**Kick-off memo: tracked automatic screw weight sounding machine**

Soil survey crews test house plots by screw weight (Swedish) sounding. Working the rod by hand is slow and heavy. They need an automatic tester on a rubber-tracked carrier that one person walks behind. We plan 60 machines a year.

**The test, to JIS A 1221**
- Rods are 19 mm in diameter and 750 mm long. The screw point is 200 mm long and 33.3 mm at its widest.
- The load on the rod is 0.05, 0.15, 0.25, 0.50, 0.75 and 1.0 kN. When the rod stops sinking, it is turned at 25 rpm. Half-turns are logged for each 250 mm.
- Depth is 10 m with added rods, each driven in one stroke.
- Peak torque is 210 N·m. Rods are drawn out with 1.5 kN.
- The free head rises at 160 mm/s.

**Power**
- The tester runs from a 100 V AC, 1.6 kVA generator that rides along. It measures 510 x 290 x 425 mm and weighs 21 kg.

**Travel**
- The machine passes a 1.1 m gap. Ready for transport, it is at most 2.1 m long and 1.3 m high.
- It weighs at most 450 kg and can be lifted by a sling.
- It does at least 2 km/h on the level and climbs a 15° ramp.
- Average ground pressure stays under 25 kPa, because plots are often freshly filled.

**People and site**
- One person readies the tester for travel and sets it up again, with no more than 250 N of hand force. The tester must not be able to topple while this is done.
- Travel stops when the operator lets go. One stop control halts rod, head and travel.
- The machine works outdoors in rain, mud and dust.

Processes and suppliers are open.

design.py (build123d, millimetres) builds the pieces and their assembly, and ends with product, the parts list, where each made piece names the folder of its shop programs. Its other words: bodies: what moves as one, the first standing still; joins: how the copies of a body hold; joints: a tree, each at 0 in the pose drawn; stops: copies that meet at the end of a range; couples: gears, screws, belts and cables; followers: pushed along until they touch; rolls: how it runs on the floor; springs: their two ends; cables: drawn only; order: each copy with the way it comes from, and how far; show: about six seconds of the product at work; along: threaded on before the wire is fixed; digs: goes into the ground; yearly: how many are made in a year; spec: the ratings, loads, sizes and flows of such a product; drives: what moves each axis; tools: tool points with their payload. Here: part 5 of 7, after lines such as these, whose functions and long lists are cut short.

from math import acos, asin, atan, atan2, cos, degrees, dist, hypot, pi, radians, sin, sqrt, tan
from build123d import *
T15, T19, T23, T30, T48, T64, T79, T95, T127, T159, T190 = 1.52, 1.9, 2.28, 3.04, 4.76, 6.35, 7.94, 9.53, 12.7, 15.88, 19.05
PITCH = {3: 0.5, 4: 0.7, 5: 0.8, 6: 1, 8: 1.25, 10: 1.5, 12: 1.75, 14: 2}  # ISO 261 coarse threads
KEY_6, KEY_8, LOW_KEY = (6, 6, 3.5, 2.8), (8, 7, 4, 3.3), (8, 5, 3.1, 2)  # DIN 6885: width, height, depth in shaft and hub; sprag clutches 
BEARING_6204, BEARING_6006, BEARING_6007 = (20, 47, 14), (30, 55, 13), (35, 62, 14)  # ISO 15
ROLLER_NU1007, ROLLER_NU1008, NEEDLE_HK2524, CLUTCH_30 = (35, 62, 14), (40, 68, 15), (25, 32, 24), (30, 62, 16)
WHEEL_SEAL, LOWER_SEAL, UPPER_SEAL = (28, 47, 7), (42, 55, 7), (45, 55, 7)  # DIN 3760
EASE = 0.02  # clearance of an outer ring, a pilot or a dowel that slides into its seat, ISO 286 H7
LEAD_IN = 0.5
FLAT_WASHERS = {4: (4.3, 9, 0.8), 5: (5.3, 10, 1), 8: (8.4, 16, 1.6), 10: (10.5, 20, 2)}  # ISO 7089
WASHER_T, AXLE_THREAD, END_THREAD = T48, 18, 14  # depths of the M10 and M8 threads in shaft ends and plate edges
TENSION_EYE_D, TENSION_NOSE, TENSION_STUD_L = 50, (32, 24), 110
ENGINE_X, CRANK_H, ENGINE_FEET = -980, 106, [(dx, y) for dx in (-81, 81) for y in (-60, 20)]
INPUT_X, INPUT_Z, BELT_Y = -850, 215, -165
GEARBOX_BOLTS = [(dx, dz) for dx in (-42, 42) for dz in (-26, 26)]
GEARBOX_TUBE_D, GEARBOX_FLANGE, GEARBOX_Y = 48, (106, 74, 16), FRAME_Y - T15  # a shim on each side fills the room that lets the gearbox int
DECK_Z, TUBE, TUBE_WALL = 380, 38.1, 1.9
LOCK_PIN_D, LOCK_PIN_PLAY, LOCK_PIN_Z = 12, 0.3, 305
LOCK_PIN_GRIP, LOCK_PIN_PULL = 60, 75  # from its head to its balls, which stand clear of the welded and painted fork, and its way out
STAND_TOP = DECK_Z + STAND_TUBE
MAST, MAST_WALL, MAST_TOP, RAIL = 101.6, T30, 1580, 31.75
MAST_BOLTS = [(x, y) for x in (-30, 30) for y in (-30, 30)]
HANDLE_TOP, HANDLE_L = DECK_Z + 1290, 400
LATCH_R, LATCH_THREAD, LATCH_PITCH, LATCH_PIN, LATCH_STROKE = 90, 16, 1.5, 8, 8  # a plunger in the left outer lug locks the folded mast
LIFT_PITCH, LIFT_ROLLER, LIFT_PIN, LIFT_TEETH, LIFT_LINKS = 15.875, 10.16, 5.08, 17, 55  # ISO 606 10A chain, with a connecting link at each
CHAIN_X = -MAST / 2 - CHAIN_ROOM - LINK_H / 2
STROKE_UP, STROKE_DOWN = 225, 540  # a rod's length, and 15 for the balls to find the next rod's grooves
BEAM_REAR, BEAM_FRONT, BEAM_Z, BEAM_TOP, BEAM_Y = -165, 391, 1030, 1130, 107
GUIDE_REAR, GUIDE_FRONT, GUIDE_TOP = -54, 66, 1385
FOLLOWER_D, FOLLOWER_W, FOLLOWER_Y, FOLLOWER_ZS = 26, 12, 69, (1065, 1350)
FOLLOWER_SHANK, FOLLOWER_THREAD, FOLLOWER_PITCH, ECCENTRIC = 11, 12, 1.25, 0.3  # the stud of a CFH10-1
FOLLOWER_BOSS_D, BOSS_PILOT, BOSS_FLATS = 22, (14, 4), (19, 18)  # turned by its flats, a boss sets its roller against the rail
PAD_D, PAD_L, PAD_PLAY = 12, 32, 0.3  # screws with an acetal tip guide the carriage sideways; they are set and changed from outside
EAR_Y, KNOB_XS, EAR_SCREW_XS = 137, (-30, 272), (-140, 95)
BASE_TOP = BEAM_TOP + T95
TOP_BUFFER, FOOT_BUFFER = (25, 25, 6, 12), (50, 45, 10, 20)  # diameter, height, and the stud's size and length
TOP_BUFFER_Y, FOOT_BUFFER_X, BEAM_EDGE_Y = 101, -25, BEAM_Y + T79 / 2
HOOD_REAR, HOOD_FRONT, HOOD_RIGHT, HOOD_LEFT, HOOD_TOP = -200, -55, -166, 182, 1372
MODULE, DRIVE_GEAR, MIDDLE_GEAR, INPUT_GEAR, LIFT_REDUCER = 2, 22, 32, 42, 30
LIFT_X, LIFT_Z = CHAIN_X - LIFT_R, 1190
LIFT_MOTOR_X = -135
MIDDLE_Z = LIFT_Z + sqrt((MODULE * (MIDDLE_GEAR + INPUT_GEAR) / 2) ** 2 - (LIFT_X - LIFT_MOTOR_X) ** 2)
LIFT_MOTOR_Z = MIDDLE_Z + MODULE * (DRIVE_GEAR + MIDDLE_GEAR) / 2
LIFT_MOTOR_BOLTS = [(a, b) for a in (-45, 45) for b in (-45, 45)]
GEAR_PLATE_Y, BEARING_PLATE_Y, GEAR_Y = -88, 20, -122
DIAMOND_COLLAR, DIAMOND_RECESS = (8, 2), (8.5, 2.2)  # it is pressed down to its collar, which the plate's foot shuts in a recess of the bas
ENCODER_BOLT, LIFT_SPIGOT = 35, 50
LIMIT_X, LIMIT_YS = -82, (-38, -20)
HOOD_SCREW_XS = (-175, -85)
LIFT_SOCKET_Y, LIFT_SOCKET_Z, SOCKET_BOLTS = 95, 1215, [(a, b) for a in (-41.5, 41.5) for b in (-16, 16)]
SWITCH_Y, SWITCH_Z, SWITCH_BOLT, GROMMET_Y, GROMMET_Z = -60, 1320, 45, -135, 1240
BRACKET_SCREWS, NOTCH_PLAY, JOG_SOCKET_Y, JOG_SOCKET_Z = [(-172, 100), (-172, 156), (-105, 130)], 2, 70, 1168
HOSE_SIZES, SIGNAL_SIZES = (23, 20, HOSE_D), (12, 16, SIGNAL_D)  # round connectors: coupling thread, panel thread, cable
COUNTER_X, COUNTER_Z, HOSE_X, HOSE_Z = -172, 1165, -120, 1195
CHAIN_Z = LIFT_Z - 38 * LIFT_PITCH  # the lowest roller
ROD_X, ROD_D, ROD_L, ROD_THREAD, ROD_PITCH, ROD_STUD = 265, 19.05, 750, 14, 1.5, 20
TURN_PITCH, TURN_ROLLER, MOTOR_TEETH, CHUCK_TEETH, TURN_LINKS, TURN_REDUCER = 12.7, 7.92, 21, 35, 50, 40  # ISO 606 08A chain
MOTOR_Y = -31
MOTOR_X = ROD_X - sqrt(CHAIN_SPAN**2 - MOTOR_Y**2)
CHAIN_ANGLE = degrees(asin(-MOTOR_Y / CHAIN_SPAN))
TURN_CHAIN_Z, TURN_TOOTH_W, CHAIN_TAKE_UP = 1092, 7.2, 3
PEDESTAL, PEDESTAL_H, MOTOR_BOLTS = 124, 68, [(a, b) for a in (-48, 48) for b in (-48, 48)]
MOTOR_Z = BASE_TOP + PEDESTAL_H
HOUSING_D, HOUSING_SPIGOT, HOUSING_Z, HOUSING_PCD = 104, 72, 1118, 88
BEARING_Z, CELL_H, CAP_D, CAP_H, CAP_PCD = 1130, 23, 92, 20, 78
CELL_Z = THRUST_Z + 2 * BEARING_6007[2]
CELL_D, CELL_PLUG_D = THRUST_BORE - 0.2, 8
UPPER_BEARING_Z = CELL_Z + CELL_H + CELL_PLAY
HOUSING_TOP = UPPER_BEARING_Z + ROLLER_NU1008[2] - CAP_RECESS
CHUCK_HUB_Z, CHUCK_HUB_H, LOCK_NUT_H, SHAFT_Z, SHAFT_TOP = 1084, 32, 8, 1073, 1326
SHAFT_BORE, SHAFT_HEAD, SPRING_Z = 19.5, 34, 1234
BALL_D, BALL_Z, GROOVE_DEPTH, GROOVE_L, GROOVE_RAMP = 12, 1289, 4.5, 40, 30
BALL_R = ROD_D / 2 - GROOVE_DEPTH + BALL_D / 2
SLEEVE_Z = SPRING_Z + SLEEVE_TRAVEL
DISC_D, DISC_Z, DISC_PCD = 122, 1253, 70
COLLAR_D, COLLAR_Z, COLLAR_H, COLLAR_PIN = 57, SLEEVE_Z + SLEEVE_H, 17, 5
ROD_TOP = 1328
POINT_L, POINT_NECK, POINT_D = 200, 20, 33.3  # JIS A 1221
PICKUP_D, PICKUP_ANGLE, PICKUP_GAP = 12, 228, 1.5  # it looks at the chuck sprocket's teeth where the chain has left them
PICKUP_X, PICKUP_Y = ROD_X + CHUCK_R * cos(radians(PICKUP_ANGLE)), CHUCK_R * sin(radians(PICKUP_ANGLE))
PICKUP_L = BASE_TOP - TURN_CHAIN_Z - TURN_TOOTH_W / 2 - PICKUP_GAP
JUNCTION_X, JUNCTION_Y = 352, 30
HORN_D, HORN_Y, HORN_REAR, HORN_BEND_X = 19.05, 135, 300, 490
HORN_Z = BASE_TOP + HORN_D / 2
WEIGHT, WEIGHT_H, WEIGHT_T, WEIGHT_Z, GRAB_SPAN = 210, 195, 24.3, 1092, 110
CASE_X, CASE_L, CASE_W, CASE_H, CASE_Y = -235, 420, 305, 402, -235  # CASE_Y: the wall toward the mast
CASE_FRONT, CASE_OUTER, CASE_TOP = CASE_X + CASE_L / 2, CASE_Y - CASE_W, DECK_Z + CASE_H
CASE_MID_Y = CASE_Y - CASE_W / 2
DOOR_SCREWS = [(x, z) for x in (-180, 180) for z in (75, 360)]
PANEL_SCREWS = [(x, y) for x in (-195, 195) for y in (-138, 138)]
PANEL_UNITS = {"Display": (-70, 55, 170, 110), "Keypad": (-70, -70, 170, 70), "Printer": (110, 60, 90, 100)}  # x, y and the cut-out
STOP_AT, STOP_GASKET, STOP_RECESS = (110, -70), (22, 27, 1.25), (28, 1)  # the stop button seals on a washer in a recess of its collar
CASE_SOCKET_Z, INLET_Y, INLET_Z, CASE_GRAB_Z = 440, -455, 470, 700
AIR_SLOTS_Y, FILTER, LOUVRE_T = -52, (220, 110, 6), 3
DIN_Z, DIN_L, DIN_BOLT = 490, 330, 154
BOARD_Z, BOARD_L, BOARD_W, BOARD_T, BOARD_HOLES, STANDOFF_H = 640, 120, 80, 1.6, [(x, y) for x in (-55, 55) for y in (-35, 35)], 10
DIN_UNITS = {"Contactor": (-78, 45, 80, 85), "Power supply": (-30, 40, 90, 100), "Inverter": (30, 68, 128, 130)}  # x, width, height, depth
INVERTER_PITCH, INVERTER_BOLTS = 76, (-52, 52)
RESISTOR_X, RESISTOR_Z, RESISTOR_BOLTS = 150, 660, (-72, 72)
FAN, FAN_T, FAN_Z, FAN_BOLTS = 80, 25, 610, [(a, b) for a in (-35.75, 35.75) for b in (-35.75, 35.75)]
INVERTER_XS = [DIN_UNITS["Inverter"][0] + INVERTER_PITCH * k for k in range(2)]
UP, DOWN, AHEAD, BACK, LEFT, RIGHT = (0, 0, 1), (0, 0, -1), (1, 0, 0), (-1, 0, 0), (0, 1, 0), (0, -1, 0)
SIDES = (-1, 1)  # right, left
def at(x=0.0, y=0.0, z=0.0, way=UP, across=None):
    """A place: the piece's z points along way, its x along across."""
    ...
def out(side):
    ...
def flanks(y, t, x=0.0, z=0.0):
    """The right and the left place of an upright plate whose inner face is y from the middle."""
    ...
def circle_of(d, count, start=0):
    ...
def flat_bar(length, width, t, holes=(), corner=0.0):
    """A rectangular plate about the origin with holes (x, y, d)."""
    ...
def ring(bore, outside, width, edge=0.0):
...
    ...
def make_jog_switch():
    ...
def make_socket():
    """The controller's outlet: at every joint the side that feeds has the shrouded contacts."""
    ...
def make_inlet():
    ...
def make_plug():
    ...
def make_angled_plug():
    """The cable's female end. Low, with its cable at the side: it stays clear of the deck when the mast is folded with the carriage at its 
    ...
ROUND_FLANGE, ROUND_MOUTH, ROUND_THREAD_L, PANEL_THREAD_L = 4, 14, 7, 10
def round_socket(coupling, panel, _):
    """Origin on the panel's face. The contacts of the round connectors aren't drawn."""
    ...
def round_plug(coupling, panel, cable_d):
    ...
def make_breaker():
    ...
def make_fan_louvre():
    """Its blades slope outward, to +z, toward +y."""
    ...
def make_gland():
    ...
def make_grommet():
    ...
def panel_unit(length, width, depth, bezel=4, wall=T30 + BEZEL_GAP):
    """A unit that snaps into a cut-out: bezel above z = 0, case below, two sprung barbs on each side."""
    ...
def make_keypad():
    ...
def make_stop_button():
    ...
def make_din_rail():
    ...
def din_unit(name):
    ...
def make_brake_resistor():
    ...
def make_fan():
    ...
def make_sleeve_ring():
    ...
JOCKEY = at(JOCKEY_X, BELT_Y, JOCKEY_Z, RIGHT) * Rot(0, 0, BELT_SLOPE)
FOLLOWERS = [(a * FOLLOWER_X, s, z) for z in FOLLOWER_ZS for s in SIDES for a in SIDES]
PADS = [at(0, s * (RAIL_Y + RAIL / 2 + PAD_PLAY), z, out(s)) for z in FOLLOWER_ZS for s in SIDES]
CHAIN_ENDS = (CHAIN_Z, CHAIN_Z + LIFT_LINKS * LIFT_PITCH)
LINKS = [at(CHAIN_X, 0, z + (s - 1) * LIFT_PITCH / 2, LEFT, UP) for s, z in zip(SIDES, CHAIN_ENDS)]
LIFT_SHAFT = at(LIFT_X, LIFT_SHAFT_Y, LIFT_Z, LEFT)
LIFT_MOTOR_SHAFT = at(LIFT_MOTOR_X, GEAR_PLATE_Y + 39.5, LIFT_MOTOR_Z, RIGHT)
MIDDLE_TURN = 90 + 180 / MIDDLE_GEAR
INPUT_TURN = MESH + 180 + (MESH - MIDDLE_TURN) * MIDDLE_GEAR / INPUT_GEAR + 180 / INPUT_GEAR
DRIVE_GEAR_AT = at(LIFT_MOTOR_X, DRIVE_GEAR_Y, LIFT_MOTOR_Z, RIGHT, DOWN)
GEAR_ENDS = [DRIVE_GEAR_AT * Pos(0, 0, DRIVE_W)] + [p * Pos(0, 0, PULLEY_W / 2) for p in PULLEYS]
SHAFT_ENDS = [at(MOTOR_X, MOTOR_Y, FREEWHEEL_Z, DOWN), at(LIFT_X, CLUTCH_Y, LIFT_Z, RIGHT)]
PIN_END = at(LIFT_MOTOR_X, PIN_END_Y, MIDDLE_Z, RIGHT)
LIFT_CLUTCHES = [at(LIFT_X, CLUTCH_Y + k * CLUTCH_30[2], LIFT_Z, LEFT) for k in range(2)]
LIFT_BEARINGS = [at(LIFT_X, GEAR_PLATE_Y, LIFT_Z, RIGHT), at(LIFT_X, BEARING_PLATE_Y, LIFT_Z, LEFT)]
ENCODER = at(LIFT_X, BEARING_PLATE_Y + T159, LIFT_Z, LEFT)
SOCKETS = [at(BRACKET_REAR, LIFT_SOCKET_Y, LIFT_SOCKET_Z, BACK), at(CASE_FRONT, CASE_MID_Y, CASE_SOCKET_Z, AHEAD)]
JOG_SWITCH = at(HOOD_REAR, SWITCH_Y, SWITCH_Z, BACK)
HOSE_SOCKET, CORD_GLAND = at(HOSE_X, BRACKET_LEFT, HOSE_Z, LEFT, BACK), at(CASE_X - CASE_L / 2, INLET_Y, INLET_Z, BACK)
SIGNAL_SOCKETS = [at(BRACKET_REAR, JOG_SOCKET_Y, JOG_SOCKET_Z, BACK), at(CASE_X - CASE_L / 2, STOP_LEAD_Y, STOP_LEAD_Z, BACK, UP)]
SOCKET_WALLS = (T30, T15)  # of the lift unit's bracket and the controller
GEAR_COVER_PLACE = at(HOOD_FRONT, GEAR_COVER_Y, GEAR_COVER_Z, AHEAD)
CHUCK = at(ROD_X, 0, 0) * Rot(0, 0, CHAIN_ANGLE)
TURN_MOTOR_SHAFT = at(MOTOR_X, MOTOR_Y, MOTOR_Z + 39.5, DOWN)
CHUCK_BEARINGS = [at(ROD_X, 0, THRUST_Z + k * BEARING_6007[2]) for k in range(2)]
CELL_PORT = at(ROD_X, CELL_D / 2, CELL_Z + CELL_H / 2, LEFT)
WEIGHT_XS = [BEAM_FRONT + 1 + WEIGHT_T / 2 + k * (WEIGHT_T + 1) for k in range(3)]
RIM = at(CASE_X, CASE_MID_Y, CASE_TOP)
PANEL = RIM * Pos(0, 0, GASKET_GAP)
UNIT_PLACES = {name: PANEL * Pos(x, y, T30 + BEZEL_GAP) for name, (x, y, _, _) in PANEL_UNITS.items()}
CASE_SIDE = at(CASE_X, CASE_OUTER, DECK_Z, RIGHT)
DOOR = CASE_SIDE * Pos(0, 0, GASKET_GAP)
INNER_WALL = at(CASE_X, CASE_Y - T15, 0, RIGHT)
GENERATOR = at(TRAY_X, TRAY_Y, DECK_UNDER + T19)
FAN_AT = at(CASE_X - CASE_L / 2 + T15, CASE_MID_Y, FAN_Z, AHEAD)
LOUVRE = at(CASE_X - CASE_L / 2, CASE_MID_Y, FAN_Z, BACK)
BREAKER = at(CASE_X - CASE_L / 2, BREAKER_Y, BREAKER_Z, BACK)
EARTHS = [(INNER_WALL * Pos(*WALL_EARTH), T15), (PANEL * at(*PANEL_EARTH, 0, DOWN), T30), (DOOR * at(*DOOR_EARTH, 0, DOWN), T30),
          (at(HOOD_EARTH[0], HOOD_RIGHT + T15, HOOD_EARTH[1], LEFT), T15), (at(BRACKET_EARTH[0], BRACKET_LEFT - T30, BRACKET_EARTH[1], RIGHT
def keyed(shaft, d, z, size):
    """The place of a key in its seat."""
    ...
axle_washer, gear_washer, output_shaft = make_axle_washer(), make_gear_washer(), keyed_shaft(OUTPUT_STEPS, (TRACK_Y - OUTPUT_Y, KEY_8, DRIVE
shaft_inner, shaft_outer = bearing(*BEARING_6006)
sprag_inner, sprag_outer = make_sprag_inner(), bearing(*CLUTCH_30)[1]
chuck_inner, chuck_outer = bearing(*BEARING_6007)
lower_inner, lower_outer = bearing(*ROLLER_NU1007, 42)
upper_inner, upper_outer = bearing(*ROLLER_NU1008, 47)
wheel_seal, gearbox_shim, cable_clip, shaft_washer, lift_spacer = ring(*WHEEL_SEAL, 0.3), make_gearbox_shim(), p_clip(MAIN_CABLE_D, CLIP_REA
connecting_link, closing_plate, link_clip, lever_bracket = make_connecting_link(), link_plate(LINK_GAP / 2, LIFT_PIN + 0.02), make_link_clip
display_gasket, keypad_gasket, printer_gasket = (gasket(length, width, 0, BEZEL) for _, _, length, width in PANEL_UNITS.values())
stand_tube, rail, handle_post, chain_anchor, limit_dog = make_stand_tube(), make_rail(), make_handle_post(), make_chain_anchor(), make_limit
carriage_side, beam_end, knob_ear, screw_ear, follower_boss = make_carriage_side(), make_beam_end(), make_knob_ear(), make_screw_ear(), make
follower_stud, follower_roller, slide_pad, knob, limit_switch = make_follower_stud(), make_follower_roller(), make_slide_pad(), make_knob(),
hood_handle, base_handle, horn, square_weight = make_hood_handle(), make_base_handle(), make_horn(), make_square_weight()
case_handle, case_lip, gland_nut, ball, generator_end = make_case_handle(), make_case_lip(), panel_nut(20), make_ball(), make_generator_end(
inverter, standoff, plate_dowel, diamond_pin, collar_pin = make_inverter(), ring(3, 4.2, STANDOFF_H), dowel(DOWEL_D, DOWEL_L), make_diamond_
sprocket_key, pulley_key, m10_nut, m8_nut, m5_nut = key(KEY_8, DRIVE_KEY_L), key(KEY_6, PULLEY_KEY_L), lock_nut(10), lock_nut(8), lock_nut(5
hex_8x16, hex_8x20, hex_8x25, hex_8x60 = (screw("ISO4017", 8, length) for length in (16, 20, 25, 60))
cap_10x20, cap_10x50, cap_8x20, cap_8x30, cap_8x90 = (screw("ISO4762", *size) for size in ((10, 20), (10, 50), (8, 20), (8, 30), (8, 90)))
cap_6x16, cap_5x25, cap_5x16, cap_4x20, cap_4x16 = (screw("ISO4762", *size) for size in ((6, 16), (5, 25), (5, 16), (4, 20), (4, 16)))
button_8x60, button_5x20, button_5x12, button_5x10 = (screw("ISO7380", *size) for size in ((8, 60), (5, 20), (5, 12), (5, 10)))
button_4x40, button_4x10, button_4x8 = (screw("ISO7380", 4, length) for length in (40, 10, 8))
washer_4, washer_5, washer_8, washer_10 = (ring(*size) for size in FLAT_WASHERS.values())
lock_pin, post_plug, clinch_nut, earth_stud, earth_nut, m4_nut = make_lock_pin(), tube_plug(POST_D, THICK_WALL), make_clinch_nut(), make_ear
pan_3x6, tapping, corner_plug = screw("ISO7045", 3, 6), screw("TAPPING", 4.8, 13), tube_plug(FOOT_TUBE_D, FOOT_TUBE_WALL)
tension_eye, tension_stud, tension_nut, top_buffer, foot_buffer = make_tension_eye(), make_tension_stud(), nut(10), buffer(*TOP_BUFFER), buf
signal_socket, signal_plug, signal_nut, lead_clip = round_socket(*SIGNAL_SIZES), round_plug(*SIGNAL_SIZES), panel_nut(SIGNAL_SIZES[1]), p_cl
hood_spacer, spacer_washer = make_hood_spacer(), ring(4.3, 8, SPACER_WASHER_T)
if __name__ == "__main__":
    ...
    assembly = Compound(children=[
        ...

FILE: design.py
        at(0, HANDLE_L / 2, HANDLE_TOP - RAIL / 2, RIGHT) * make_handle_bar(),  # Handle bar-1
        *[at(CHAIN_X, T127 / 2, z + s * (LIFT_PITCH + ANCHOR_PIN), RIGHT, UP) * chain_anchor for s, z in zip(SIDES, CHAIN_ENDS)],  # Chain anchor
        *[at(-MAST / 2, y, BASE_TOP + 7 + dz, BACK, UP) * limit_dog for y, dz in zip(LIMIT_YS, (-STROKE_DOWN - 15, STROKE_UP + 15))],  # Limit dog
        at(CHAIN_X, 0, CHAIN_Z, RIGHT, UP) * make_lift_chain(),  # Lift chain-1
        *[p * connecting_link for p in LINKS],  # Connecting link
        *[p * closing_plate for p in LINKS],  # Closing plate
        *[p * link_clip for p in LINKS],  # Link clip
        *[at(x, y, STAND_TOP - TUBE, DOWN) * cap_10x50 for x, y in MAST_BOLTS],  # Mast screw
        # carriage
        *[p * carriage_side for p in flanks(BEAM_Y, T79, 0, BEAM_Z)],  # Carriage side
        *[at(x, 0, (BEAM_Z + BEAM_TOP) / 2, AHEAD) * beam_end for x in (BEAM_REAR, BEAM_FRONT - T79)],  # Beam end
        at(GUIDE_FRONT - T79, 0, (BEAM_Z + GUIDE_TOP - T64) / 2, AHEAD) * make_guide_front(),  # Guide front-1
        at(z=GUIDE_TOP - T64) * make_guide_top(),  # Guide top-1
        *[at(0, s * TOP_BUFFER_Y, GUIDE_TOP) * top_buffer for s in SIDES],  # Upper buffer
        at(GUIDE_FRONT + FLOOR_L / 2, 0, BEAM_Z) * make_beam_floor(),  # Beam floor-1
        *[at(x, s * EAR_Y, BEAM_TOP - T127) * knob_ear for x in KNOB_XS for s in SIDES],  # Knob ear
        *[at(x, s * EAR_Y, BEAM_TOP - T95) * screw_ear for x in EAR_SCREW_XS for s in SIDES],  # Screw ear
        *[at(x, s * FOLLOWER_Y, z, out(s)) * follower_boss for x, s, z in FOLLOWERS],  # Follower boss
        *[at(x, s * FOLLOWER_Y, z, out(-s), UP) * follower_stud for x, s, z in FOLLOWERS],  # Follower stud
        *[at(x, s * (FOLLOWER_Y - 0.65), z + ECCENTRIC, out(-s)) * follower_roller for x, s, z in FOLLOWERS],  # Follower roller
        *[at(x, s * (BEAM_Y + T79), z, out(s)) * washer_10 for x, s, z in FOLLOWERS],  # Follower washer
        *[at(x, s * (BEAM_Y + T79 + FLAT_WASHERS[10][2]), z, out(s)) * cap_10x20 for x, s, z in FOLLOWERS],  # Follower screw
        *[p * slide_pad for p in PADS],  # Slide pad
        *[at(x, s * EAR_Y, BASE_TOP) * knob for x in KNOB_XS for s in SIDES],  # Knob
        *[at(x, s * EAR_Y, BEAM_TOP - T95, DOWN) * cap_10x20 for x in EAR_SCREW_XS for s in SIDES],  # Ear screw
        # lift unit
        at(z=BEAM_TOP) * make_lift_base(),  # Lift base-1

        at(LIFT_X, GEAR_PLATE_Y - T159, LIFT_Z, LEFT, BACK) * make_gear_plate(),  # Gear plate-1
        at(LIFT_X, BEARING_PLATE_Y + T159, LIFT_Z, RIGHT) * make_bearing_plate(),  # Bearing plate-1
        *[at(x, y, BEAM_TOP, DOWN) * cap_8x20 for x, y in LIFT_PLATE_SCREWS],  # Plate screw
        *[at(x, y, BEAM_TOP + LEAD_IN) * plate_dowel for x, y in LIFT_PLATE_DOWELS[1::2]],  # Plate dowel
        *[at(x, y, BASE_TOP - DIAMOND_RECESS[1]) * diamond_pin for x, y in LIFT_PLATE_DOWELS[::2]],  # Diamond pin
        LIFT_SHAFT * make_lift_shaft(),  # Lift shaft-1
        keyed(LIFT_SHAFT, *CLUTCH_KEY[:3]) * square_key(LOW_KEY, 2 * CLUTCH_30[2]),  # Clutch key-1
        keyed(LIFT_SHAFT, *LIFT_KEY[:3]) * key(*LIFT_KEY[2:]),  # Lift key-1
        at(LIFT_X, LIFT_HUB_Y, LIFT_Z, RIGHT) * make_lift_sprocket(),  # Lift sprocket-1
        *[at(LIFT_X, y, LIFT_Z, RIGHT) * lift_spacer for y in (GEAR_PLATE_Y - BEARING_6006[2], BEARING_PLATE_Y)],  # Lift spacer
        *[p * shaft_inner for p in LIFT_BEARINGS],  # Lift bearing inner
        *[p * shaft_outer for p in LIFT_BEARINGS],  # Lift bearing outer
        *[p * sprag_inner for p in LIFT_CLUTCHES],  # One-way clutch inner
        *[p * sprag_outer for p in LIFT_CLUTCHES],  # One-way clutch outer
        at(LIFT_X, GEAR_Y + CLUTCH_30[2], LIFT_Z, RIGHT) * Rot(0, 0, INPUT_TURN) * make_input_gear(),  # Input gear-1
        at(LIFT_MOTOR_X, GEAR_Y + MIDDLE_W / 2, MIDDLE_Z, RIGHT) * Rot(0, 0, MIDDLE_TURN) * make_middle_gear(),  # Middle gear-1
        at(LIFT_MOTOR_X, GEAR_Y + MIDDLE_W / 2, MIDDLE_Z, RIGHT) * ring(PIN_D + 2 * EASE, *NEEDLE_HK2524[1:], 0.3),  # Needle bearing-1
        PIN_END * at(way=DOWN) * make_gear_pin(),  # Gear pin-1
        PIN_END * make_pin_washer(),  # Pin washer-1
        PIN_END * Pos(0, 0, WASHER_T) * screw("ISO4017", 12, 50),  # Pin bolt-1
        DRIVE_GEAR_AT * make_drive_gear(),  # Drive gear-1
        keyed(DRIVE_GEAR_AT, DRIVE_BORE, DRIVE_W / 2, KEY_6) * key(KEY_6, GEAR_KEY_L),  # Gear key-1
        at(LIFT_MOTOR_X, GEAR_PLATE_Y, LIFT_MOTOR_Z, LEFT) * make_lift_motor(),  # Lift motor-1
        LIFT_MOTOR_SHAFT * Rot(0, 0, -90) * keyed_shaft(LIFT_MOTOR_STEPS, (LIFT_MOTOR_STEPS[0][1] + DRIVE_W / 2, KEY_6, GEAR_KEY_L), 8),  # Lift motor shaft-1
        *[at(LIFT_MOTOR_X + a, GEAR_PLATE_Y - T159, LIFT_MOTOR_Z + b, RIGHT) * cap_8x30 for a, b in LIFT_MOTOR_BOLTS],  # Lift motor screw
        *[p * gear_washer for p in GEAR_ENDS],  # Gear washer
        *[p * Pos(0, 0, WASHER_T) * hex_8x16 for p in GEAR_ENDS],  # Gear bolt
        ENCODER * make_encoder(),  # Depth encoder-1
        ENCODER * make_encoder_hub(),  # Encoder hub-1
        ENCODER * at(10, 0, 28, AHEAD) * make_hub_screw(),  # Hub screw-1
        *[ENCODER * Pos(0, s * ENCODER_BOLT, 2) * button_4x8 for s in SIDES],  # Encoder screw
        *[at(LIMIT_X, y, BASE_TOP) * limit_switch for y in LIMIT_YS],  # Limit switch
        *[at(LIMIT_X + dx, y, BASE_TOP + 14) * cap_4x20 for y in LIMIT_YS for dx in (-8, 8)],  # Limit screw
        at(z=BEAM_TOP) * make_lift_hood(),  # Lift hood-1
        at((HOOD_REAR + HOOD_FRONT) / 2, (HOOD_LEFT + HOOD_RIGHT) / 2, HOOD_TOP - T15) * make_hood_lid(),  # Hood lid-1
        GEAR_COVER_PLACE * make_gear_cover(),  # Gear cover-1
        *[GEAR_COVER_PLACE * Pos(a, b, T15) * button_5x10 for a, b in GEAR_COVER_SCREWS],  # Gear cover screw
        *[GEAR_COVER_PLACE * at(a, b, -T15, DOWN) * clinch_nut for a, b in GEAR_COVER_SCREWS],  # Gear cover nut
        *[at(x, GEAR_PLATE_Y - T159, z, RIGHT) * spacer_washer for x, z in HOOD_SPACER_SPOTS],  # Spacer washer
        *[at(x, GEAR_PLATE_Y - T159 - SPACER_WASHER_T, z, RIGHT) * hood_spacer for x, z in HOOD_SPACER_SPOTS],  # Hood spacer
        *[at(x, HOOD_RIGHT, z, RIGHT) * button_4x8 for x, z in HOOD_SPACER_SPOTS],  # Spacer screw
        *[at((HOOD_REAR + HOOD_FRONT) / 2, y, 1245, out(s)) * hood_handle for s, y in zip(SIDES, (HOOD_RIGHT, HOOD_LEFT))],  # Hood handle
        *[at(x, y, BEAM_TOP + T95 / 2, out(s)) * button_4x8 for s, y in zip(SIDES, (HOOD_RIGHT, HOOD_LEFT)) for x in HOOD_SCREW_XS],  # Hood screw
        at(COUNTER_X, HOOD_RIGHT, COUNTER_Z, RIGHT) * panel_unit(34, 34, 12, 3, T15),  # Hour counter-1
        JOG_SWITCH * make_jog_switch(),  # Jog switch-1
        *[JOG_SWITCH * at(s * SWITCH_BOLT, 0, -T15, DOWN) * button_4x10 for s in SIDES],  # Switch screw
        at(HOOD_REAR - 2.5, GROMMET_Y, GROMMET_Z, AHEAD) * make_grommet(),  # Grommet-1
        at(z=BASE_TOP) * make_socket_bracket(),  # Socket bracket-1
        *[at(x, y, BASE_TOP + T30) * button_5x10 for x, y in BRACKET_SCREWS],  # Bracket screw
        SOCKETS[0] * make_inlet(),  # Inlet-1
        SOCKETS[1] * make_socket(),  # Socket-1
        SOCKETS[0] * make_angled_plug(),  # Angled plug-1
        SOCKETS[1] * make_plug(),  # Plug-1
        *[SOCKETS[0] * at(a, b, -T30, DOWN) * button_4x10 for a, b in SOCKET_BOLTS],  # Inlet screw
        *[SOCKETS[1] * at(a, b, -T15, DOWN) * button_4x8 for a, b in SOCKET_BOLTS],  # Socket screw
        HOSE_SOCKET * round_socket(*HOSE_SIZES),  # Hose socket-1
        HOSE_SOCKET * round_plug(*HOSE_SIZES),  # Hose plug-1
        CORD_GLAND * make_gland(),  # Gland-1
        *[p * at(0, 0, -wall, DOWN) * gland_nut for p, wall in zip((HOSE_SOCKET, CORD_GLAND), SOCKET_WALLS)],  # Gland nut
        *[p * signal_socket for p in SIGNAL_SOCKETS],  # Signal socket
        *[p * signal_plug for p in SIGNAL_SOCKETS],  # Signal plug
        *[p * at(0, 0, -wall, DOWN) * signal_nut for p, wall in zip(SIGNAL_SOCKETS, SOCKET_WALLS)],  # Signal nut
        # chuck unit
        at(ROD_X, 0, BEAM_TOP) * make_chuck_base(),  # Chuck base-1
        *[at(180, s * EAR_Y, BASE_TOP) * base_handle for s in SIDES],  # Base handle
        *[at(HORN_REAR, s * HORN_Y, HORN_Z) * horn for s in SIDES],  # Horn
        at(MOTOR_X, MOTOR_Y, BASE_TOP) * make_motor_pedestal(),  # Motor pedestal-1
        at(MOTOR_X, MOTOR_Y, MOTOR_Z) * make_turn_motor(),  # Turn motor-1
        TURN_MOTOR_SHAFT * keyed_shaft(TURN_MOTOR_STEPS, (MOTOR_Z + 39.5 - TURN_CHAIN_Z, LOW_KEY, CLUTCH_30[2] + LOW_KEY[0]), 8),  # Turn motor shaft-1
        keyed(TURN_MOTOR_SHAFT, CLUTCH_30[0], MOTOR_Z + 39.5 - TURN_CHAIN_Z, LOW_KEY) * square_key(LOW_KEY, CLUTCH_30[2]),  # Freewheel key-1
        *[at(MOTOR_X + a, MOTOR_Y + b, BEAM_TOP, DOWN) * washer_8 for a, b in MOTOR_BOLTS],  # Turn motor washer
        *[at(MOTOR_X + a, MOTOR_Y + b, BEAM_TOP - FLAT_WASHERS[8][2], DOWN) * cap_8x90 for a, b in MOTOR_BOLTS],  # Turn motor screw
        at(MOTOR_X, MOTOR_Y, BASE_TOP) * shaft_inner,  # Motor bearing inner-1
        at(MOTOR_X, MOTOR_Y, BASE_TOP) * shaft_outer,  # Motor bearing outer-1
        at(MOTOR_X, MOTOR_Y, BASE_TOP, DOWN) * make_motor_spacer(),  # Motor spacer-1
        at(MOTOR_X, MOTOR_Y, FREEWHEEL_Z) * sprag_inner,  # Freewheel inner-1
        at(MOTOR_X, MOTOR_Y, FREEWHEEL_Z) * sprag_outer,  # Freewheel outer-1
        at(MOTOR_X, MOTOR_Y, FREEWHEEL_Z) * Rot(0, 0, CHAIN_ANGLE + 180) * make_motor_sprocket(),  # Motor sprocket-1
        *[p * shaft_washer for p in SHAFT_ENDS],  # Shaft washer
        JOCKEY * Pos(0, 0, BELT_Y - SHIELD_Y) * shaft_washer,  # Shaft washer-3
        *[p * Pos(0, 0, WASHER_T) * hex_8x16 for p in SHAFT_ENDS],  # Freewheel bolt
        at(MOTOR_X, MOTOR_Y, TURN_CHAIN_Z) * Rot(0, 0, CHAIN_ANGLE) * make_chuck_chain(),  # Chuck chain-1
        at(ROD_X, 0, HOUSING_Z) * make_chuck_housing(),  # Chuck housing-1
        *[at(ROD_X + x, y, BEAM_TOP, DOWN) * cap_8x20 for x, y in circle_of(HOUSING_PCD, 4, 45)],  # Housing screw
        at(ROD_X, 0, HOUSING_Z) * ring(*LOWER_SEAL, 0.3),  # Lip seal-1
        at(ROD_X, 0, BEARING_Z) * lower_inner,  # Lower bearing inner-1
        at(ROD_X, 0, BEARING_Z) * lower_outer,  # Lower bearing outer-1
        *[p * chuck_inner for p in CHUCK_BEARINGS],  # Chuck bearing inner
        *[p * chuck_outer for p in CHUCK_BEARINGS],  # Chuck bearing outer
        at(ROD_X, 0, CELL_Z) * make_load_cell(),  # Load cell-1
        CELL_PORT * Pos(0, 0, -CELL_PLUG_STEPS[0][1]) * turned(CELL_PLUG_STEPS, edge=0.3),  # Cell plug-1
        at(ROD_X, HOUSING_D / 2, CELL_Z + CELL_H / 2, RIGHT) * ring(CELL_PLUG_STEPS[1][0] - 0.4, LEAD_HOLE + 0.5, 12),  # Lead bush-1
        at(ROD_X, 0, UPPER_BEARING_Z) * upper_inner,  # Upper bearing inner-1
        at(ROD_X, 0, UPPER_BEARING_Z) * upper_outer,  # Upper bearing outer-1
        at(ROD_X, 0, HOUSING_TOP + CAP_H, DOWN) * ring(*UPPER_SEAL, 0.3),  # Cap seal-1
        at(ROD_X, 0, HOUSING_TOP) * make_chuck_cap(),  # Chuck cap-1
        *[at(ROD_X + x, y, HOUSING_TOP + CAP_H - CAP_SINK[1]) * cap_5x25 for x, y in circle_of(CAP_PCD, 4, 45)],  # Cap screw
        CHUCK * Pos(0, 0, SHAFT_Z) * make_chuck_shaft(),  # Chuck shaft-1
        keyed(CHUCK * Pos(0, 0, SHAFT_Z), *CHUCK_KEY[:3]) * key(*CHUCK_KEY[2:]),  # Chuck key-1
        CHUCK * Pos(0, 0, CHUCK_HUB_Z + CHUCK_HUB_H) * make_seal_sleeve(),  # Seal sleeve-1
        CHUCK * Pos(0, 0, CHUCK_HUB_Z) * make_chuck_sprocket(),  # Chuck sprocket-1
        CHUCK * Pos(0, 0, CHUCK_HUB_Z - LOCK_NUT_H) * make_lock_nut(),  # Lock nut-1
        *[CHUCK * Pos(x, y, BALL_Z) * ball for x, y in circle_of(2 * BALL_R, 3)],  # Ball
        CHUCK * Pos(0, 0, SPRING_Z) * make_sleeve_spring(),  # Sleeve spring-1
        CHUCK * Pos(0, 0, SLEEVE_Z) * make_chuck_sleeve(),  # Chuck sleeve-1
        CHUCK * Pos(0, 0, DISC_Z) * make_sleeve_disc(),  # Sleeve disc-1
        *[CHUCK * at(x, y, DISC_Z, DOWN) * button_4x8 for x, y in circle_of(DISC_PCD, 3)],  # Disc screw
        CHUCK * Pos(0, 0, COLLAR_Z) * make_chuck_collar(),  # Chuck collar-1
        *[CHUCK * at(-12, s * SHAFT_HEAD / 2, COLLAR_PIN_Z, AHEAD) * collar_pin for s in SIDES],  # Collar pin
        CHUCK * Pos(0, 0, COLLAR_PIN_Z) * make_sleeve_ring(),  # Collar ring-1
        CHUCK * Pos(0, 0, ROD_TOP - ROD_L) * make_rod(),  # Rod-1
        CHUCK * Pos(0, 0, ROD_TOP - ROD_L - POINT_NECK - POINT_L) * make_screw_point(),  # Screw point-1
        at(PICKUP_X, PICKUP_Y, BASE_TOP) * make_pickup(),  # Turn pickup-1
        at(JUNCTION_X, JUNCTION_Y, BASE_TOP, UP, LEFT) * wall_box(110, 62, 42, 40),  # Gauge amplifier-1
        *[at(JUNCTION_X, JUNCTION_Y + s * 40, BEAM_TOP, DOWN) * cap_4x16 for s in SIDES],  # Amplifier screw
        *[at(x, 0, WEIGHT_Z, AHEAD) * square_weight for x in WEIGHT_XS[:2]],  # Square weight
        at(WEIGHT_XS[2], 0, WEIGHT_Z, AHEAD) * make_front_weight(),  # Front weight-1
        # controller and generator
        at(CASE_X, CASE_Y, DECK_Z) * make_case_wrap(),  # Case wrap-1
        at(CASE_X, CASE_MID_Y + (T30 - T15) / 2, DECK_Z) * make_case_floor(),  # Case floor-1
        CASE_SIDE * Pos(0, 0, -T30) * make_case_side(),  # Case side-1
        RIM * Pos(0, 0, -T30) * make_case_rim(),  # Case rim-1
        *[at(CASE_X + s * CASE_L / 2, CASE_MID_Y, CASE_TOP - T15, out(-s), (s, 0, 0)) * case_lip for s in SIDES],  # Case lip
        at(CASE_X, CASE_MID_Y + (T30 - T15) / 2 + AIR_SLOTS_Y, DECK_Z + T15) * flat_bar(*FILTER, corner=5),  # Filter mat-1
        *[p * at(x, y, -T30, DOWN) * clinch_nut for p, spots in ((RIM, PANEL_SCREWS), (CASE_SIDE, DOOR_SCREWS)) for x, y in spots],  # Clinch nut
        *[p * Pos(x, y) * washer_5 for p, spots in ((RIM, PANEL_SCREWS), (CASE_SIDE, DOOR_SCREWS)) for x, y in spots],  # Gasket washer
        RIM * gasket(*RIM_WINDOW),  # Panel gasket-1
        CASE_SIDE * Pos(0, SIDE_WINDOW_Z) * gasket(*SIDE_WINDOW),  # Door gasket-1
        *[at(CASE_X + s * CASE_L / 2, CASE_MID_Y, CASE_GRAB_Z, AHEAD if s > 0 else BACK) * case_handle for s in SIDES],  # Case handle
        DOOR * make_door_panel(),  # Door panel-1
        DOOR * Pos(0, 0, T30) * make_door_frame(),  # Door frame-1
        *[DOOR * Pos(x, z, T30 + T95) * button_5x20 for x, z in DOOR_SCREWS],  # Door screw
        PANEL * make_control_panel(),  # Control panel-1
        *[PANEL * Pos(x, y, T30) * button_5x10 for x, y in PANEL_SCREWS],  # Panel screw
        UNIT_PLACES["Display"] * panel_unit(*PANEL_UNITS["Display"][2:], 35),  # Display-1
        UNIT_PLACES["Display"] * at(way=DOWN) * display_gasket,  # Display gasket-1
        UNIT_PLACES["Keypad"] * make_keypad(),  # Keypad-1
        UNIT_PLACES["Keypad"] * at(way=DOWN) * keypad_gasket,  # Keypad gasket-1
        UNIT_PLACES["Printer"] * panel_unit(*PANEL_UNITS["Printer"][2:], 60, 8),  # Printer-1
        UNIT_PLACES["Printer"] * at(way=DOWN) * printer_gasket,  # Printer gasket-1
        PANEL * Pos(*STOP_AT, T30) * make_stop_button(),  # Stop button-1
        PANEL * at(*STOP_AT, T30 + STOP_RECESS[1], DOWN) * ring(*STOP_GASKET),  # Stop gasket-1
        PANEL * at(*STOP_AT, 0, DOWN) * ring(22, 30, 6),  # Stop nut-1
        INNER_WALL * Pos(0, DIN_Z) * make_din_rail(),  # DIN rail-1
        *[at(CASE_X + s * DIN_BOLT, CASE_Y, DIN_Z, LEFT) * button_5x10 for s in SIDES],  # Rail screw
        *[INNER_WALL * Pos(s * DIN_BOLT, DIN_Z, 1) * m5_nut for s in SIDES],  # Rail nut
        BREAKER * make_breaker(),  # Breaker-1
        *[BREAKER * at(a, b, -T15, DOWN) * button_4x8 for a, b in SOCKET_BOLTS],  # Breaker screw
        INNER_WALL * Pos(DIN_UNITS["Contactor"][0], DIN_Z) * din_unit("Contactor"),  # Contactor-1
        INNER_WALL * Pos(DIN_UNITS["Power supply"][0], DIN_Z) * din_unit("Power supply"),  # Power supply-1
        *[INNER_WALL * Pos(x, DIN_Z) * inverter for x in INVERTER_XS],  # Inverter
        *[at(CASE_X + x, CASE_Y, DIN_Z + z, LEFT) * button_5x12 for x in INVERTER_XS for z in INVERTER_BOLTS],  # Inverter screw
        INNER_WALL * Pos(RESISTOR_X, RESISTOR_Z) * make_brake_resistor(),  # Brake resistor-1
        *[at(CASE_X + RESISTOR_X, CASE_Y, RESISTOR_Z + z, LEFT) * button_5x12 for z in RESISTOR_BOLTS],  # Resistor screw
        *[INNER_WALL * Pos(RESISTOR_X, RESISTOR_Z + z, 2) * m5_nut for z in RESISTOR_BOLTS],  # Resistor nut
        FAN_AT * make_fan(),  # Fan-1
        LOUVRE * make_fan_louvre(),  # Fan louvre-1
        *[LOUVRE * Pos(a, b, LOUVRE_T) * button_4x40 for a, b in FAN_BOLTS],  # Fan screw
        *[FAN_AT * Pos(a, b, FAN_T) * m4_nut for a, b in FAN_BOLTS],  # Fan nut
        *[p * Pos(0, 0, -sheet) * earth_stud for p, sheet in EARTHS],  # Earth stud
        *[p * washer_4 for p, _ in EARTHS],  # Earth washer
        *[p * Pos(0, 0, FLAT_WASHERS[4][2]) * earth_nut for p, _ in EARTHS],  # Earth nut
        *[INNER_WALL * Pos(x, BOARD_Z + y, -T15) * standoff for x, y in BOARD_HOLES],  # Standoff
        INNER_WALL * Pos(0, BOARD_Z, STANDOFF_H - T15) * make_processor_board(),  # Processor board-1
        *[INNER_WALL * Pos(x, BOARD_Z + y, STANDOFF_H - T15 + BOARD_T) * pan_3x6 for x, y in BOARD_HOLES],  # Board screw
        GENERATOR * make_generator(),  # Generator-1
        *[GENERATOR * Rot(0, 0, turn) * generator_end for turn in (0, 180)],  # Generator end
        GENERATOR * make_fuel_cap(),  # Fuel cap-1
    ])


# ================================================================ the product
ORANGE, WHITE, GREEN, RED, BLACK, SLATE, GREY = (f"{colour} paint" for colour in ("#e0791e", "#dedacb", "#23765a", "#a3262c", "#26231f", "#2f3640", "#9aa0a3"))
ZINC, DARK, MUD = "zinc steel", "blackened steel", "#4d443c paint"
S235, S355, DC01, C45, CRMO, FREE, ALU, IRON = "mild steel S235", "structural steel S355", "steel DC01", "steel C45", "alloy steel 42CrMo4", "free-cutting steel 11SMnPb30", "aluminium 6061-T6", "cast iron"
MADE = [
    (S355, GREEN, "Frame side, Rocker shaft, Inner rocker"),
    (S235, GREEN, "Bearer, Frame web, Tension lug, Engine bed, Right handlebar, Left handlebar, Handlebar foot, Handlebar cheek, Handlebar stay, Console tube"),
    (S235, BLACK, "Bumper"), (S235, GREY, "Large liner, Small liner"), (DC01, SLATE, "Belt cover, Belt shield"), (S235, SLATE, "Cover post"), (DC01, GREEN, "Fender"), (DC01, ZINC, "Gearbox shim"), (S235, RED, "Outer rocker"),
    (IRON, MUD, "Drive sprocket, Idler wheel, Roller wheel"), (IRON, ORANGE, "Square weight, Front weight"), (C45, DARK, "Wheel hub, Roller axle, Lift shaft"),
    (S355, ZINC, "Gear plate"), (S235, ZINC, "Hub spacer, Axle washer, Gear washer, Shaft washer, Pin washer, Foot plate, Clamp finger, Tension eye, Lift base, Bearing plate, Sleeve disc"), (S235, GREY, "Case handle"), (S235, "#74695c steel", "Foot post"),
    (FREE, ZINC, "Axle ring, Lift spacer, Motor spacer, Follower boss, Seal sleeve, Chuck housing, Chuck cap"), (C45, ZINC, "Pivot pin, Foot pin"), (C45, DARK, "Chuck collar"),
    (S235, WHITE, "Inner rail, Left rail, Right rail, Low rail, Cross tube, Rear tube, Bay tube, Outrigger, Shelf rail, Deck plate, Arm end, Rail cap, Foot gusset, Foot tube, Lifting eye, Pivot lug, Latch lug, Catch keeper, Clamp post, "
                  "Foot cheek, Foot stop, Foot sleeve, Foot boss, Shelf stop, Tie rail, Rest foot, Rest post, Rest rung, Rest bar"),
    (DC01, WHITE, "Generator tray, Quiver side, Quiver wall, Quiver belly, Pocket back, Console"),
    (S235, ORANGE, "Stand tube, Cross member, Rod guide, Mast foot, Mast front, Mast back, Mast cap, Handle post, Handle bar, Chain anchor, Limit dog, Carriage side, Beam end, Guide front, Guide top, Beam floor, Knob ear, "
                   "Screw ear, Catch lug, Mast catch, Socket bracket, Hood handle, Chuck base, Base handle, Case side, Case rim"),
    (S355, "#4a261a steel", "Rail"), (S235, MUD, "Horn"), (DC01, ORANGE, "Lift hood, Hood lid, Gear cover, Case wrap, Case floor, Case lip"),
    ("aluminium 5052-H32", ORANGE, "Door frame"), ("aluminium 5052-H32", "#12161d paint", "Door panel"), ("aluminium 5052-H32", "#d4d4ce paint", "Control panel"), (ALU, "aluminium", "Motor pedestal"),
    (CRMO, DARK, "Idler axle, Lift sprocket, Motor sprocket, Chuck sprocket, Drive gear, Middle gear, Input gear, Rod, Screw point"), ("case-hardening steel 16MnCr5", DARK, "Chuck shaft, Chuck sleeve, Gear pin"),
    ("stainless steel 304", "stainless steel", "Sleeve spring"), ("FR4", "green plastic", "Processor board"),
]

STANDARD = {  # every screw in a tapped hole, and the chuck's lock nut, is set with medium threadlocker; the hand screws aren't
    "ISO4017 M8x16": "Gear bolt, Freewheel bolt", "ISO4017 M8x20": "Engine bolt, Gearbox bolt", "ISO4017 M8x25": "Stay bolt", "ISO4017 M8x60": "Handlebar bolt",
    "ISO4017 M10x20": "Axle bolt, Rocker bolt", f"ROD M10x{TENSION_STUD_L}": "Tension stud", "ISO4032 M10": "Tension nut", "ISO4017 M10x100": "Deck bolt", "ISO4017 M12x50": "Pin bolt",
    "ISO4762 M10x20": "Ear screw", "ISO4762 M10x50": "Mast screw", "ISO4762 M8x20": "Plate screw, Housing screw, Post screw", "ISO4762 M8x30": "Lift motor screw", "ISO4762 M8x90": "Turn motor screw",
    "ISO4762 M6x16": "Cover screw", "ISO4762 M5x25": "Cap screw", "ISO4762 M5x16": "Collar screw", "ISO4762 M4x20": "Limit screw", "ISO4762 M4x16": "Amplifier screw",
    "ISO7380 M8x60": "Console screw", "ISO7380 M5x20": "Door screw", "ISO7380 M5x12": "Inverter screw, Resistor screw, Clip bolt", "ISO7380 M5x10": "Panel screw, Rail screw, Bracket screw, Gear cover screw",
    "ISO7380 M4x40": "Fan screw", "ISO7380 M4x10": "Switch screw, Inlet screw", "ISO7380 M4x8": "Encoder screw, Hood screw, Spacer screw, Socket screw, Breaker screw, Disc screw",
    "ISO7045 M3x6": "Board screw", "ISO4026 M3x4": "Hub screw", "TAPPING 4.8x13": "Fender screw, Clip screw", "DIN315 M10": "Wing nut", "ISO4032 M4": "Earth nut", "CLINCH M5": "Clinch nut, Gear cover nut", "STUD M4x12": "Earth stud",
    "ISO7040 M10": "Deck nut", "ISO7040 M8": "Handlebar nut, Console nut, Stay nut, Jockey nut", "ISO7040 M5": "Rail nut, Resistor nut, Clip nut", "ISO10511 M4": "Fan nut",
    "ISO7089 M4": "Earth washer", "ISO7089 M5": "Gasket washer", "ISO7089 M8": "Engine washer, Turn motor washer", "ISO7089 M10": "Follower washer",
    "DIN6799 9": "Pivot clip", "ISO2338 6x16": "Plate dowel", "ISO2338 5x24": "Collar pin", "BALL 12": "Ball", "ORING 50x4": "Collar ring", "STANDOFF M3x10": "Standoff",
}


def thread(d, start, end, male=False, pitch=None):
    return {"male": male, "d": d, "pitch": pitch or PITCH[d], "from": list(start), "to": list(end)}


def bought(name, finish, grams, material="steel", threads=()):
    return {"bought": name, "finish": finish, "material": material, "grams": grams, **({"threads": list(threads)} if threads else {})}


def rings(piece, name, inner, outer):
    """The two rings of a bearing or a sprag clutch, by their grams."""
    return {f"{piece} inner": bought(name, "steel", inner), f"{piece} outer": bought(name, "steel", outer)}


def round_connector(piece, size, coupling, panel, socket_grams, plug_grams):
    mouth = (0, 0, ROUND_MOUTH)
    return {f"{piece} socket": bought(f"keyed panel socket {size}, female, IP67", "chrome", socket_grams, "brass",
                                      [thread(panel, (0, 0, 0), (0, 0, -PANEL_THREAD_L), True, 1.5), thread(coupling, mouth, (0, 0, ROUND_MOUTH - ROUND_THREAD_L - 2), pitch=1)]),
            f"{piece} plug": bought(f"keyed angled plug {size}, male, with coupling screw and cable clamp, IP67", "black plastic", plug_grams, "PA6", [thread(coupling, mouth, (0, 0, ROUND_MOUTH - ROUND_THREAD_L), True, 1)])}


def end_thread(steps, d):
    length = sum(step[1] for step in steps)
    return [thread(d, (0, 0, length), (0, 0, length - 18))]


PETROL_ENGINE = "petrol motor 98 cc 2.1 kW 5.7 N m, horizontal shaft, recoil start"
JOCKEY_UNIT = "flat back-side idler pulley 70 x 20 on a sealed ball bearing, bore 8"
GEARBOX = "crawler gearbox 24:1 with reverse, steering clutch-brakes and a spring-applied drum brake on the last layshaft, behind the shift"
LIFT_MOTOR = f"geared motor 3 x 200 V 400 W, {LIFT_REDUCER}:1, with spring-applied brake 24 V 15 W"
TURN_MOTOR = f"geared motor 3 x 200 V 400 W, {TURN_REDUCER}:1, with spring-applied brake 24 V 15 W"
GENERATOR_SET, STOP_UNIT = "inverter generator 100 V AC 1.6 kVA", "latching emergency stop button 22 mm, IP65, 2 NC and 1 NO, with gasket"
FOLLOWER, ENCODER_UNIT = "eccentric cam follower CFH10-1, sealed, 26 x 12, stud M10x1.25", "hollow-shaft encoder 24 V, 1000 pulses, bore 12"
SPRAG, CONNECTING_LINK = "sprag clutch CSK30P 30x62x16, 138 N m", "connecting link for roller chain ISO 606 10A, hardened pins, 22 kN"
HAND_LEVER, LATCH_UNIT = "long-pull hand lever, 17 mm of cable, with adjuster and clamp for a 22 bar", "sprung indexing plunger M16x1.5, pin 8, with rest position"
THROTTLE_UNIT, SHIFT_UNIT = "thumb throttle with return spring, clamp for a 22 bar", "push-pull control lever with three detents (ahead, neutral, back), clamp for a 22 bar"
PANEL_NAMES = {"Display": "colour display 7 inch, 24 V 5 W", "Keypad": "keypad, 12 keys", "Printer": "panel printer 24 V 20 W with a sealed paper lid"}
PANEL_NAMES = {piece: f"{name}, front IP65, snap-in, with gasket" for piece, name in PANEL_NAMES.items()}
UNITS = {
    "Engine": bought(PETROL_ENGINE, "#6f7275 paint", 8200, "aluminium", [thread(8, (dx, y, 0), (dx, y, 15)) for dx, y in ENGINE_FEET]),
    "Engine shroud": bought(PETROL_ENGINE, RED, 900), "Engine tank": bought(PETROL_ENGINE, "#e6e4dc paint", 1100), "Engine muffler": bought(PETROL_ENGINE, BLACK, 1300),
    "Crankshaft": bought(PETROL_ENGINE, "steel", 450, threads=end_thread(CRANK_STEPS, 8)),
    "Gearbox": bought(GEARBOX, "#55585b paint", 6500, "aluminium", [thread(8, (a, b, s * GEARBOX_Y), (a, b, s * (GEARBOX_Y - GEARBOX_FLANGE[2]))) for a, b in GEARBOX_BOLTS for s in SIDES]),
    "Slow layshaft": bought(GEARBOX, "steel", 1300), "Fast layshaft": bought(GEARBOX, "steel", 1100),
    "Gearbox input": bought(GEARBOX, "steel", 600, threads=end_thread(INPUT_STEPS, 8)), "Gearbox output": bought(GEARBOX, "steel", 2000, threads=end_thread(OUTPUT_STEPS, 10)),
    "Clutch pulley": bought("centrifugal clutch with A pulley 70, bore 18", "steel", 900), "Gearbox pulley": bought("V-pulley A 130, bore 18", DARK, 900, "cast iron"),
    "V-belt": bought("cogged V-belt AX 31", "black rubber", 90, "rubber"), "Track": bought("rubber track 150 x 60 x 37", "#2b2825 rubber", 10500, "rubber"),
    "Jockey pulley": bought(JOCKEY_UNIT, ZINC, 170), "Jockey hub": bought(JOCKEY_UNIT, "steel", 70),
    "Jockey bolt": bought("cup head bolt with short square neck ISO 8678 M8x50, 8.8", ZINC, 26, threads=[thread(8, (0, 0, 22 - JOCKEY_BOLT_L), (0, 0, -JOCKEY_BOLT_L), True)]),
    "Pulley key": bought("parallel key DIN 6885 A 6x6x18", "steel", 5), "Gear key": bought("parallel key DIN 6885 A 6x6x36", "steel", 10), "Clutch key": bought("low parallel key DIN 6885-3 B 8x5x32", "steel", 10),
    "Sprocket key": bought("parallel key DIN 6885 A 8x7x56", "steel", 24), "Lift key": bought("parallel key DIN 6885 A 8x7x56", "steel", 24),
    "Freewheel key": bought("low parallel key DIN 6885-3 B 8x5x16", "steel", 5), "Chuck key": bought("parallel key DIN 6885 A 8x7x28", "steel", 11),
    **rings("Wheel bearing", "sealed ball bearing 6204-2RS, clearance C4", 35, 70), "Wheel seal": bought("shaft seal with dust lip DIN 3760 AS 28x47x7", "black rubber", 12, "rubber NBR"),
    "Latch body": bought(LATCH_UNIT, DARK, 35, threads=[thread(LATCH_THREAD, (0, 0, 0), (0, 0, -6), True, LATCH_PITCH)]), "Latch pin": bought(LATCH_UNIT, DARK, 35),
    "Cable clip": bought("rubber-lined P-clip 18 x 13", ZINC, 10), "Lead clip": bought("rubber-lined P-clip 5 x 13", ZINC, 5),
    "Catch screw": bought("shoulder screw ISO 7379 12 x 10, M10", DARK, 32, threads=[thread(10, (0, 0, 0), (0, 0, -CATCH_THREAD_L), True)]),
    **{name: bought(f"stop buffer {d} x {height}, {kind}, stud M{stud}x{length}", "black rubber", grams, material, [thread(stud, (0, 0, 0), (0, 0, -length), True)]) for name, (d, height, stud, length), kind, grams, material in (
        ("Upper buffer", TOP_BUFFER, "polyurethane 80 Shore A", 24, "TPU"), ("Lower buffer", FOOT_BUFFER, "rubber 70 Shore A between steel plates", 165, "rubber NR"))},
    **{name: bought(f"edge protector for 1.5 sheet, {length} long", "black rubber", round(length / 12), "rubber EPDM") for name, (_, _, length) in QUIVER_TRIMS.items()},
    "Slide pad": bought("grub screw M12x32 with acetal tip and locking patch", DARK, 20, threads=[thread(PAD_D, (0, 0, PAD_L), (0, 0, PAD_TIP[1]), True)]),
    "Foot screw": bought("tommy screw DIN 6304 M10x70", DARK, 90, threads=[thread(10, (0, 0, 0), (0, 0, -FOOT_SCREW_L), True)]),
    "Lock pin": bought(f"ball lock pin {LOCK_PIN_D} x {LOCK_PIN_GRIP}", "stainless steel", 95), "Post plug": bought("ribbed tube plug 32 x 3", "black plastic", 5, "HDPE"), "Corner plug": bought("ribbed tube plug 41 x 4.5", "black plastic", 8, "HDPE"),
    "Axle collar": bought("one-piece clamping shaft collar, bore 1-1/8 inch", DARK, 110, threads=[thread(5, *((COLLAR_SCREW * Pos(0, 0, z)).position for z in (-5.8, -19)))]),
    "Edge trim": bought("edge protector for 2.3 sheet", "black rubber", 15, "rubber EPDM"),
    "Throttle housing": bought(THROTTLE_UNIT, BLACK, 70, "aluminium"), "Throttle lever": bought(THROTTLE_UNIT, BLACK, 20, "aluminium"),
    "Shift housing": bought(SHIFT_UNIT, BLACK, 100, "aluminium"), "Shift lever": bought(SHIFT_UNIT, BLACK, 30, "aluminium"),
    "Kill switch": bought("engine stop switch, latching, clamp for a 22 bar", "red plastic", 40, "PA6"),
    "Knob": bought("tall knurled thumb screw M10x20", ZINC, 140, threads=[thread(10, (0, 0, 0), (0, 0, -20), True)]),
    "Grip": bought("handlebar grip 22", "black rubber", 55, "rubber"), "Lever bracket": bought(HAND_LEVER, BLACK, 80, "aluminium"),
    "Steering lever": bought(HAND_LEVER, BLACK, 45, "aluminium"), "Brake lever": bought(HAND_LEVER, BLACK, 45, "aluminium"),
    "Connecting link": bought(CONNECTING_LINK, DARK, 12), "Closing plate": bought(CONNECTING_LINK, DARK, 5), "Link clip": bought("spring clip for a connecting link ISO 606 10A", DARK, 1, "spring steel"),
    "Lift chain": bought("roller chain ISO 606 10A, 55 links", DARK, 890), "Chuck chain": bought("roller chain ISO 606 08A, 50 links", DARK, 400),
    "Follower stud": bought(FOLLOWER, "steel", 25, threads=[thread(10, (0, 0, -FOLLOWER_SHANK), (0, 0, -FOLLOWER_SHANK - FOLLOWER_THREAD), True, FOLLOWER_PITCH)]), "Follower roller": bought(FOLLOWER, "steel", 35),
    "Follower screw": bought("socket cap screw ISO 12474 M10x1.25x20", DARK, 22, threads=[thread(10, (0, 0, 0), (0, 0, -20), True, FOLLOWER_PITCH)]),
    **rings("One-way clutch", SPRAG, 70, 140), **rings("Freewheel", SPRAG, 70, 140), "Needle bearing": bought("sealed needle bearing HK2524-2RS 25x32x24", "steel", 47),
    "Lift motor": bought(LIFT_MOTOR, GREY, 8600, "aluminium", [thread(8, (a, b, 0), (a, b, 16)) for a, b in LIFT_MOTOR_BOLTS]),
    "Lift motor shaft": bought(LIFT_MOTOR, "steel", 400, threads=end_thread(LIFT_MOTOR_STEPS, 8)),
    "Turn motor": bought(TURN_MOTOR, GREY, 10500, "aluminium", [thread(8, (a, b, 0), (a, b, 16)) for a, b in MOTOR_BOLTS]),
    "Turn motor shaft": bought(TURN_MOTOR, "steel", 1000, threads=end_thread(TURN_MOTOR_STEPS, 8)),
    "Depth encoder": bought(ENCODER_UNIT, "black plastic", 110, "aluminium"), "Encoder hub": bought(ENCODER_UNIT, "steel", 30, threads=[thread(3, (10, 0, 28), (6, 0, 28))]),
    "Limit switch": bought("inductive proximity switch 24 V, block type, sensing distance 4 mm", "yellow plastic", 30, "PBT"),
    "Turn pickup": bought("Hall gear-tooth sensor 24 V, M12 with lock nut", "chrome", 45, "brass", [thread(PICKUP_D, (0, 0, 0), (0, 0, -PICKUP_L), True, 1)]),
    "Hour counter": bought("panel hour counter 24 V", "black plastic", 40, "ABS"),
    "Jog switch": bought("push-button station 24 V, up and down", "#b9bcbc plastic", 220, "ABS", [thread(4, (s * SWITCH_BOLT, 0, 0), (s * SWITCH_BOLT, 0, 10)) for s in SIDES]),
    "Gauge amplifier": bought("load cell amplifier 24 V in a die-cast junction box", GREY, 380, "aluminium", [thread(4, (s * 40, 0, 0), (s * 40, 0, 10)) for s in SIDES]),
    **{name: bought(f"heavy-duty {kind}, 42 poles 10 A and earth", GREY, 170, "aluminium", [thread(4, (a, b, 0), (a, b, 8)) for a, b in SOCKET_BOLTS])
       for name, kind in (("Socket", "panel socket 10B, female insert"), ("Inlet", "panel inlet 10B, male insert"))},
    **round_connector("Hose", "M23, 11 poles 8 A 300 V and earth", *HOSE_SIZES[:2], 60, 150), **round_connector("Signal", "M12, 4 poles and earth", *SIGNAL_SIZES[:2], 20, 25),
    "Signal nut": bought("gland lock nut M16", "chrome", 6, "brass", [thread(SIGNAL_SIZES[1], (0, 0, 0), (0, 0, 5), False, 1.5)]),
    "Diamond pin": bought("diamond locating pin 6 x 16, hardened and ground, press-fit shank, collar 8 x 2, head 5.98", "steel", 3),
    "Hood spacer": bought("hexagon spacer M4 x 60, male and female", ZINC, 19, threads=[thread(4, (0, 0, 0), (0, 0, -HOOD_SPACER_THREAD), True), thread(4, (0, 0, HOOD_SPACER_L), (0, 0, HOOD_SPACER_L - HOOD_SPACER_THREAD))]),
    "Spacer washer": bought("small washer ISO 7092 M4", ZINC, 0.15),
    "Plug": bought("heavy-duty keyed plug 10B, male insert, 42 poles 10 A and earth, with latches", GREY, 260, "aluminium"),
    "Angled plug": bought("heavy-duty keyed cable coupler 10B, finger-safe female insert, 42 poles 10 A and earth, low hood with side entry and latches", GREY, 240, "aluminium"),
    "Grommet": bought("cable grommet 5 x 9", "black rubber", 1, "rubber EPDM"),
    "Lead bush": bought("sealing bush 8.6 x 12.5 x 12", "black rubber", 1, "rubber EPDM"),
    "Cell plug": bought("keyed sensor plug M8x1, 4 poles, IP67", "black plastic", 8, "PA6", [thread(CELL_PLUG_D, (0, 0, CELL_PLUG_STEPS[0][1]), (0, 0, 0), True, 1)]),
    "Panel gasket": bought("self-adhesive closed-cell foam strip 6.5 x 1.5", "black rubber", 3, "foam EPDM"), "Door gasket": bought("self-adhesive closed-cell foam strip 6.5 x 1.5", "black rubber", 3, "foam EPDM"),
    "Gland": bought("cable gland M20, clamps 10 to 14", "black plastic", 15, "PA6", [thread(20, (0, 0, 0), (0, 0, -10), True, 1.5)]),
    "Gland nut": bought("gland lock nut M20", "black plastic", 3, "PA6", [thread(20, (0, 0, 0), (0, 0, 5), False, 1.5)]),
    **rings("Motor bearing", "sealed ball bearing 6006", 40, 75), **rings("Lift bearing", "sealed ball bearing 6006", 40, 75), **rings("Chuck bearing", "sealed ball bearing 6007", 55, 100),
    **rings("Lower bearing", "cylindrical roller bearing NU1007", 45, 135), **rings("Upper bearing", "cylindrical roller bearing NU1008", 55, 165),
    "Lip seal": bought("shaft seal DIN 3760 42x55x7", "black rubber", 12, "rubber NBR"), "Cap seal": bought("shaft seal DIN 3760 45x55x7", "black rubber", 10, "rubber NBR"),
    "Load cell": bought("washer load cell 3 kN, 50x64x23, with M8 socket", "stainless steel", 200, threads=[thread(CELL_PLUG_D, *((0, CELL_D / 2 - depth, CELL_H / 2) for depth in (0, CELL_PLUG_STEPS[0][1] + 1)), pitch=1)]),
    "Lock nut": bought("lock nut DIN 981 KM7", DARK, 60, threads=[thread(35, (0, 0, 0), (0, 0, LOCK_NUT_H), False, 1.5)]),
    "Display": bought(PANEL_NAMES["Display"], "#1d2733 plastic", 600, "ABS"), "Keypad": bought(PANEL_NAMES["Keypad"], "#6b7580 plastic", 200, "ABS"), "Printer": bought(PANEL_NAMES["Printer"], "#c9c9c2 plastic", 350, "ABS"),
    **{f"{piece} gasket": bought(name, "black rubber", 1, "foam EPDM") for piece, name in PANEL_NAMES.items()},
    "Stop button": bought(STOP_UNIT, "red plastic", 60, "PA6", [thread(22, (0, 0, 0), (0, 0, -16), True, 1)]), "Stop gasket": bought(STOP_UNIT, "black rubber", 1, "rubber EPDM"),
    "Fan louvre": bought("rain louvre for an 80 mm fan", GREY, 25, "ABS"), "Filter mat": bought("open-cell air filter mat 220 x 110 x 6 in a frame of magnet strip", "black rubber", 40, "foam"),
    "Stop nut": bought("ring nut M22x1", "black plastic", 3, "PA6", [thread(22, (0, 0, 0), (0, 0, 6), False, 1)]),
    "DIN rail": bought("top-hat rail EN 60715 35x7.5", ZINC, 130),
    "Breaker": bought("earth leakage breaker 100 V 16 A 30 mA, panel mount, under an IP65 flap", "#d9d9d4 plastic", 250, "PA6", [thread(4, (a, b, 0), (a, b, 8)) for a, b in SOCKET_BOLTS]),
    "Contactor": bought("contactor 18 A, coil 24 V, rail clip", "#55595e plastic", 370, "PA6"), "Power supply": bought("power supply 100 V AC to 24 V 3.2 A, rail clip", "#8a9096 plastic", 380, "PC"),
    "Inverter": bought("vector inverter 100 V in, 3 x 200 V 400 W out, with brake chopper, safe torque off and rail clip", "#30343a plastic", 1100, "PC", [thread(5, (0, y, 0), (0, y, 13)) for y in INVERTER_BOLTS]),
    "Brake resistor": bought("aluminium-clad braking resistor 400 ohm 120 W with thermal cut-out", "aluminium", 260, "aluminium"), "Fan": bought("fan 80 x 25, 24 V 2 W", "black plastic", 80, "PBT"),
    "Generator": bought(GENERATOR_SET, "#b4243a plastic", 19000, "PP"), "Generator end": bought(GENERATOR_SET, "#26272b plastic", 1000, "PP"), "Fuel cap": bought(GENERATOR_SET, "#26272b plastic", 80, "PP"),
}
PIECES = {name: {"folder": name.lower().replace(" ", "_"), "material": material, "finish": finish} for material, finish, names in MADE for name in names.split(", ")}
PIECES |= {name: {"bought": size} for size, names in STANDARD.items() for name in names.split(", ")} | UNITS
PIECES["Follower boss"]["threads"] = [thread(10, (0, 0, FOLLOWER_SHANK), (0, 0, BOSS_L + BOSS_PILOT[1]), pitch=FOLLOWER_PITCH)]
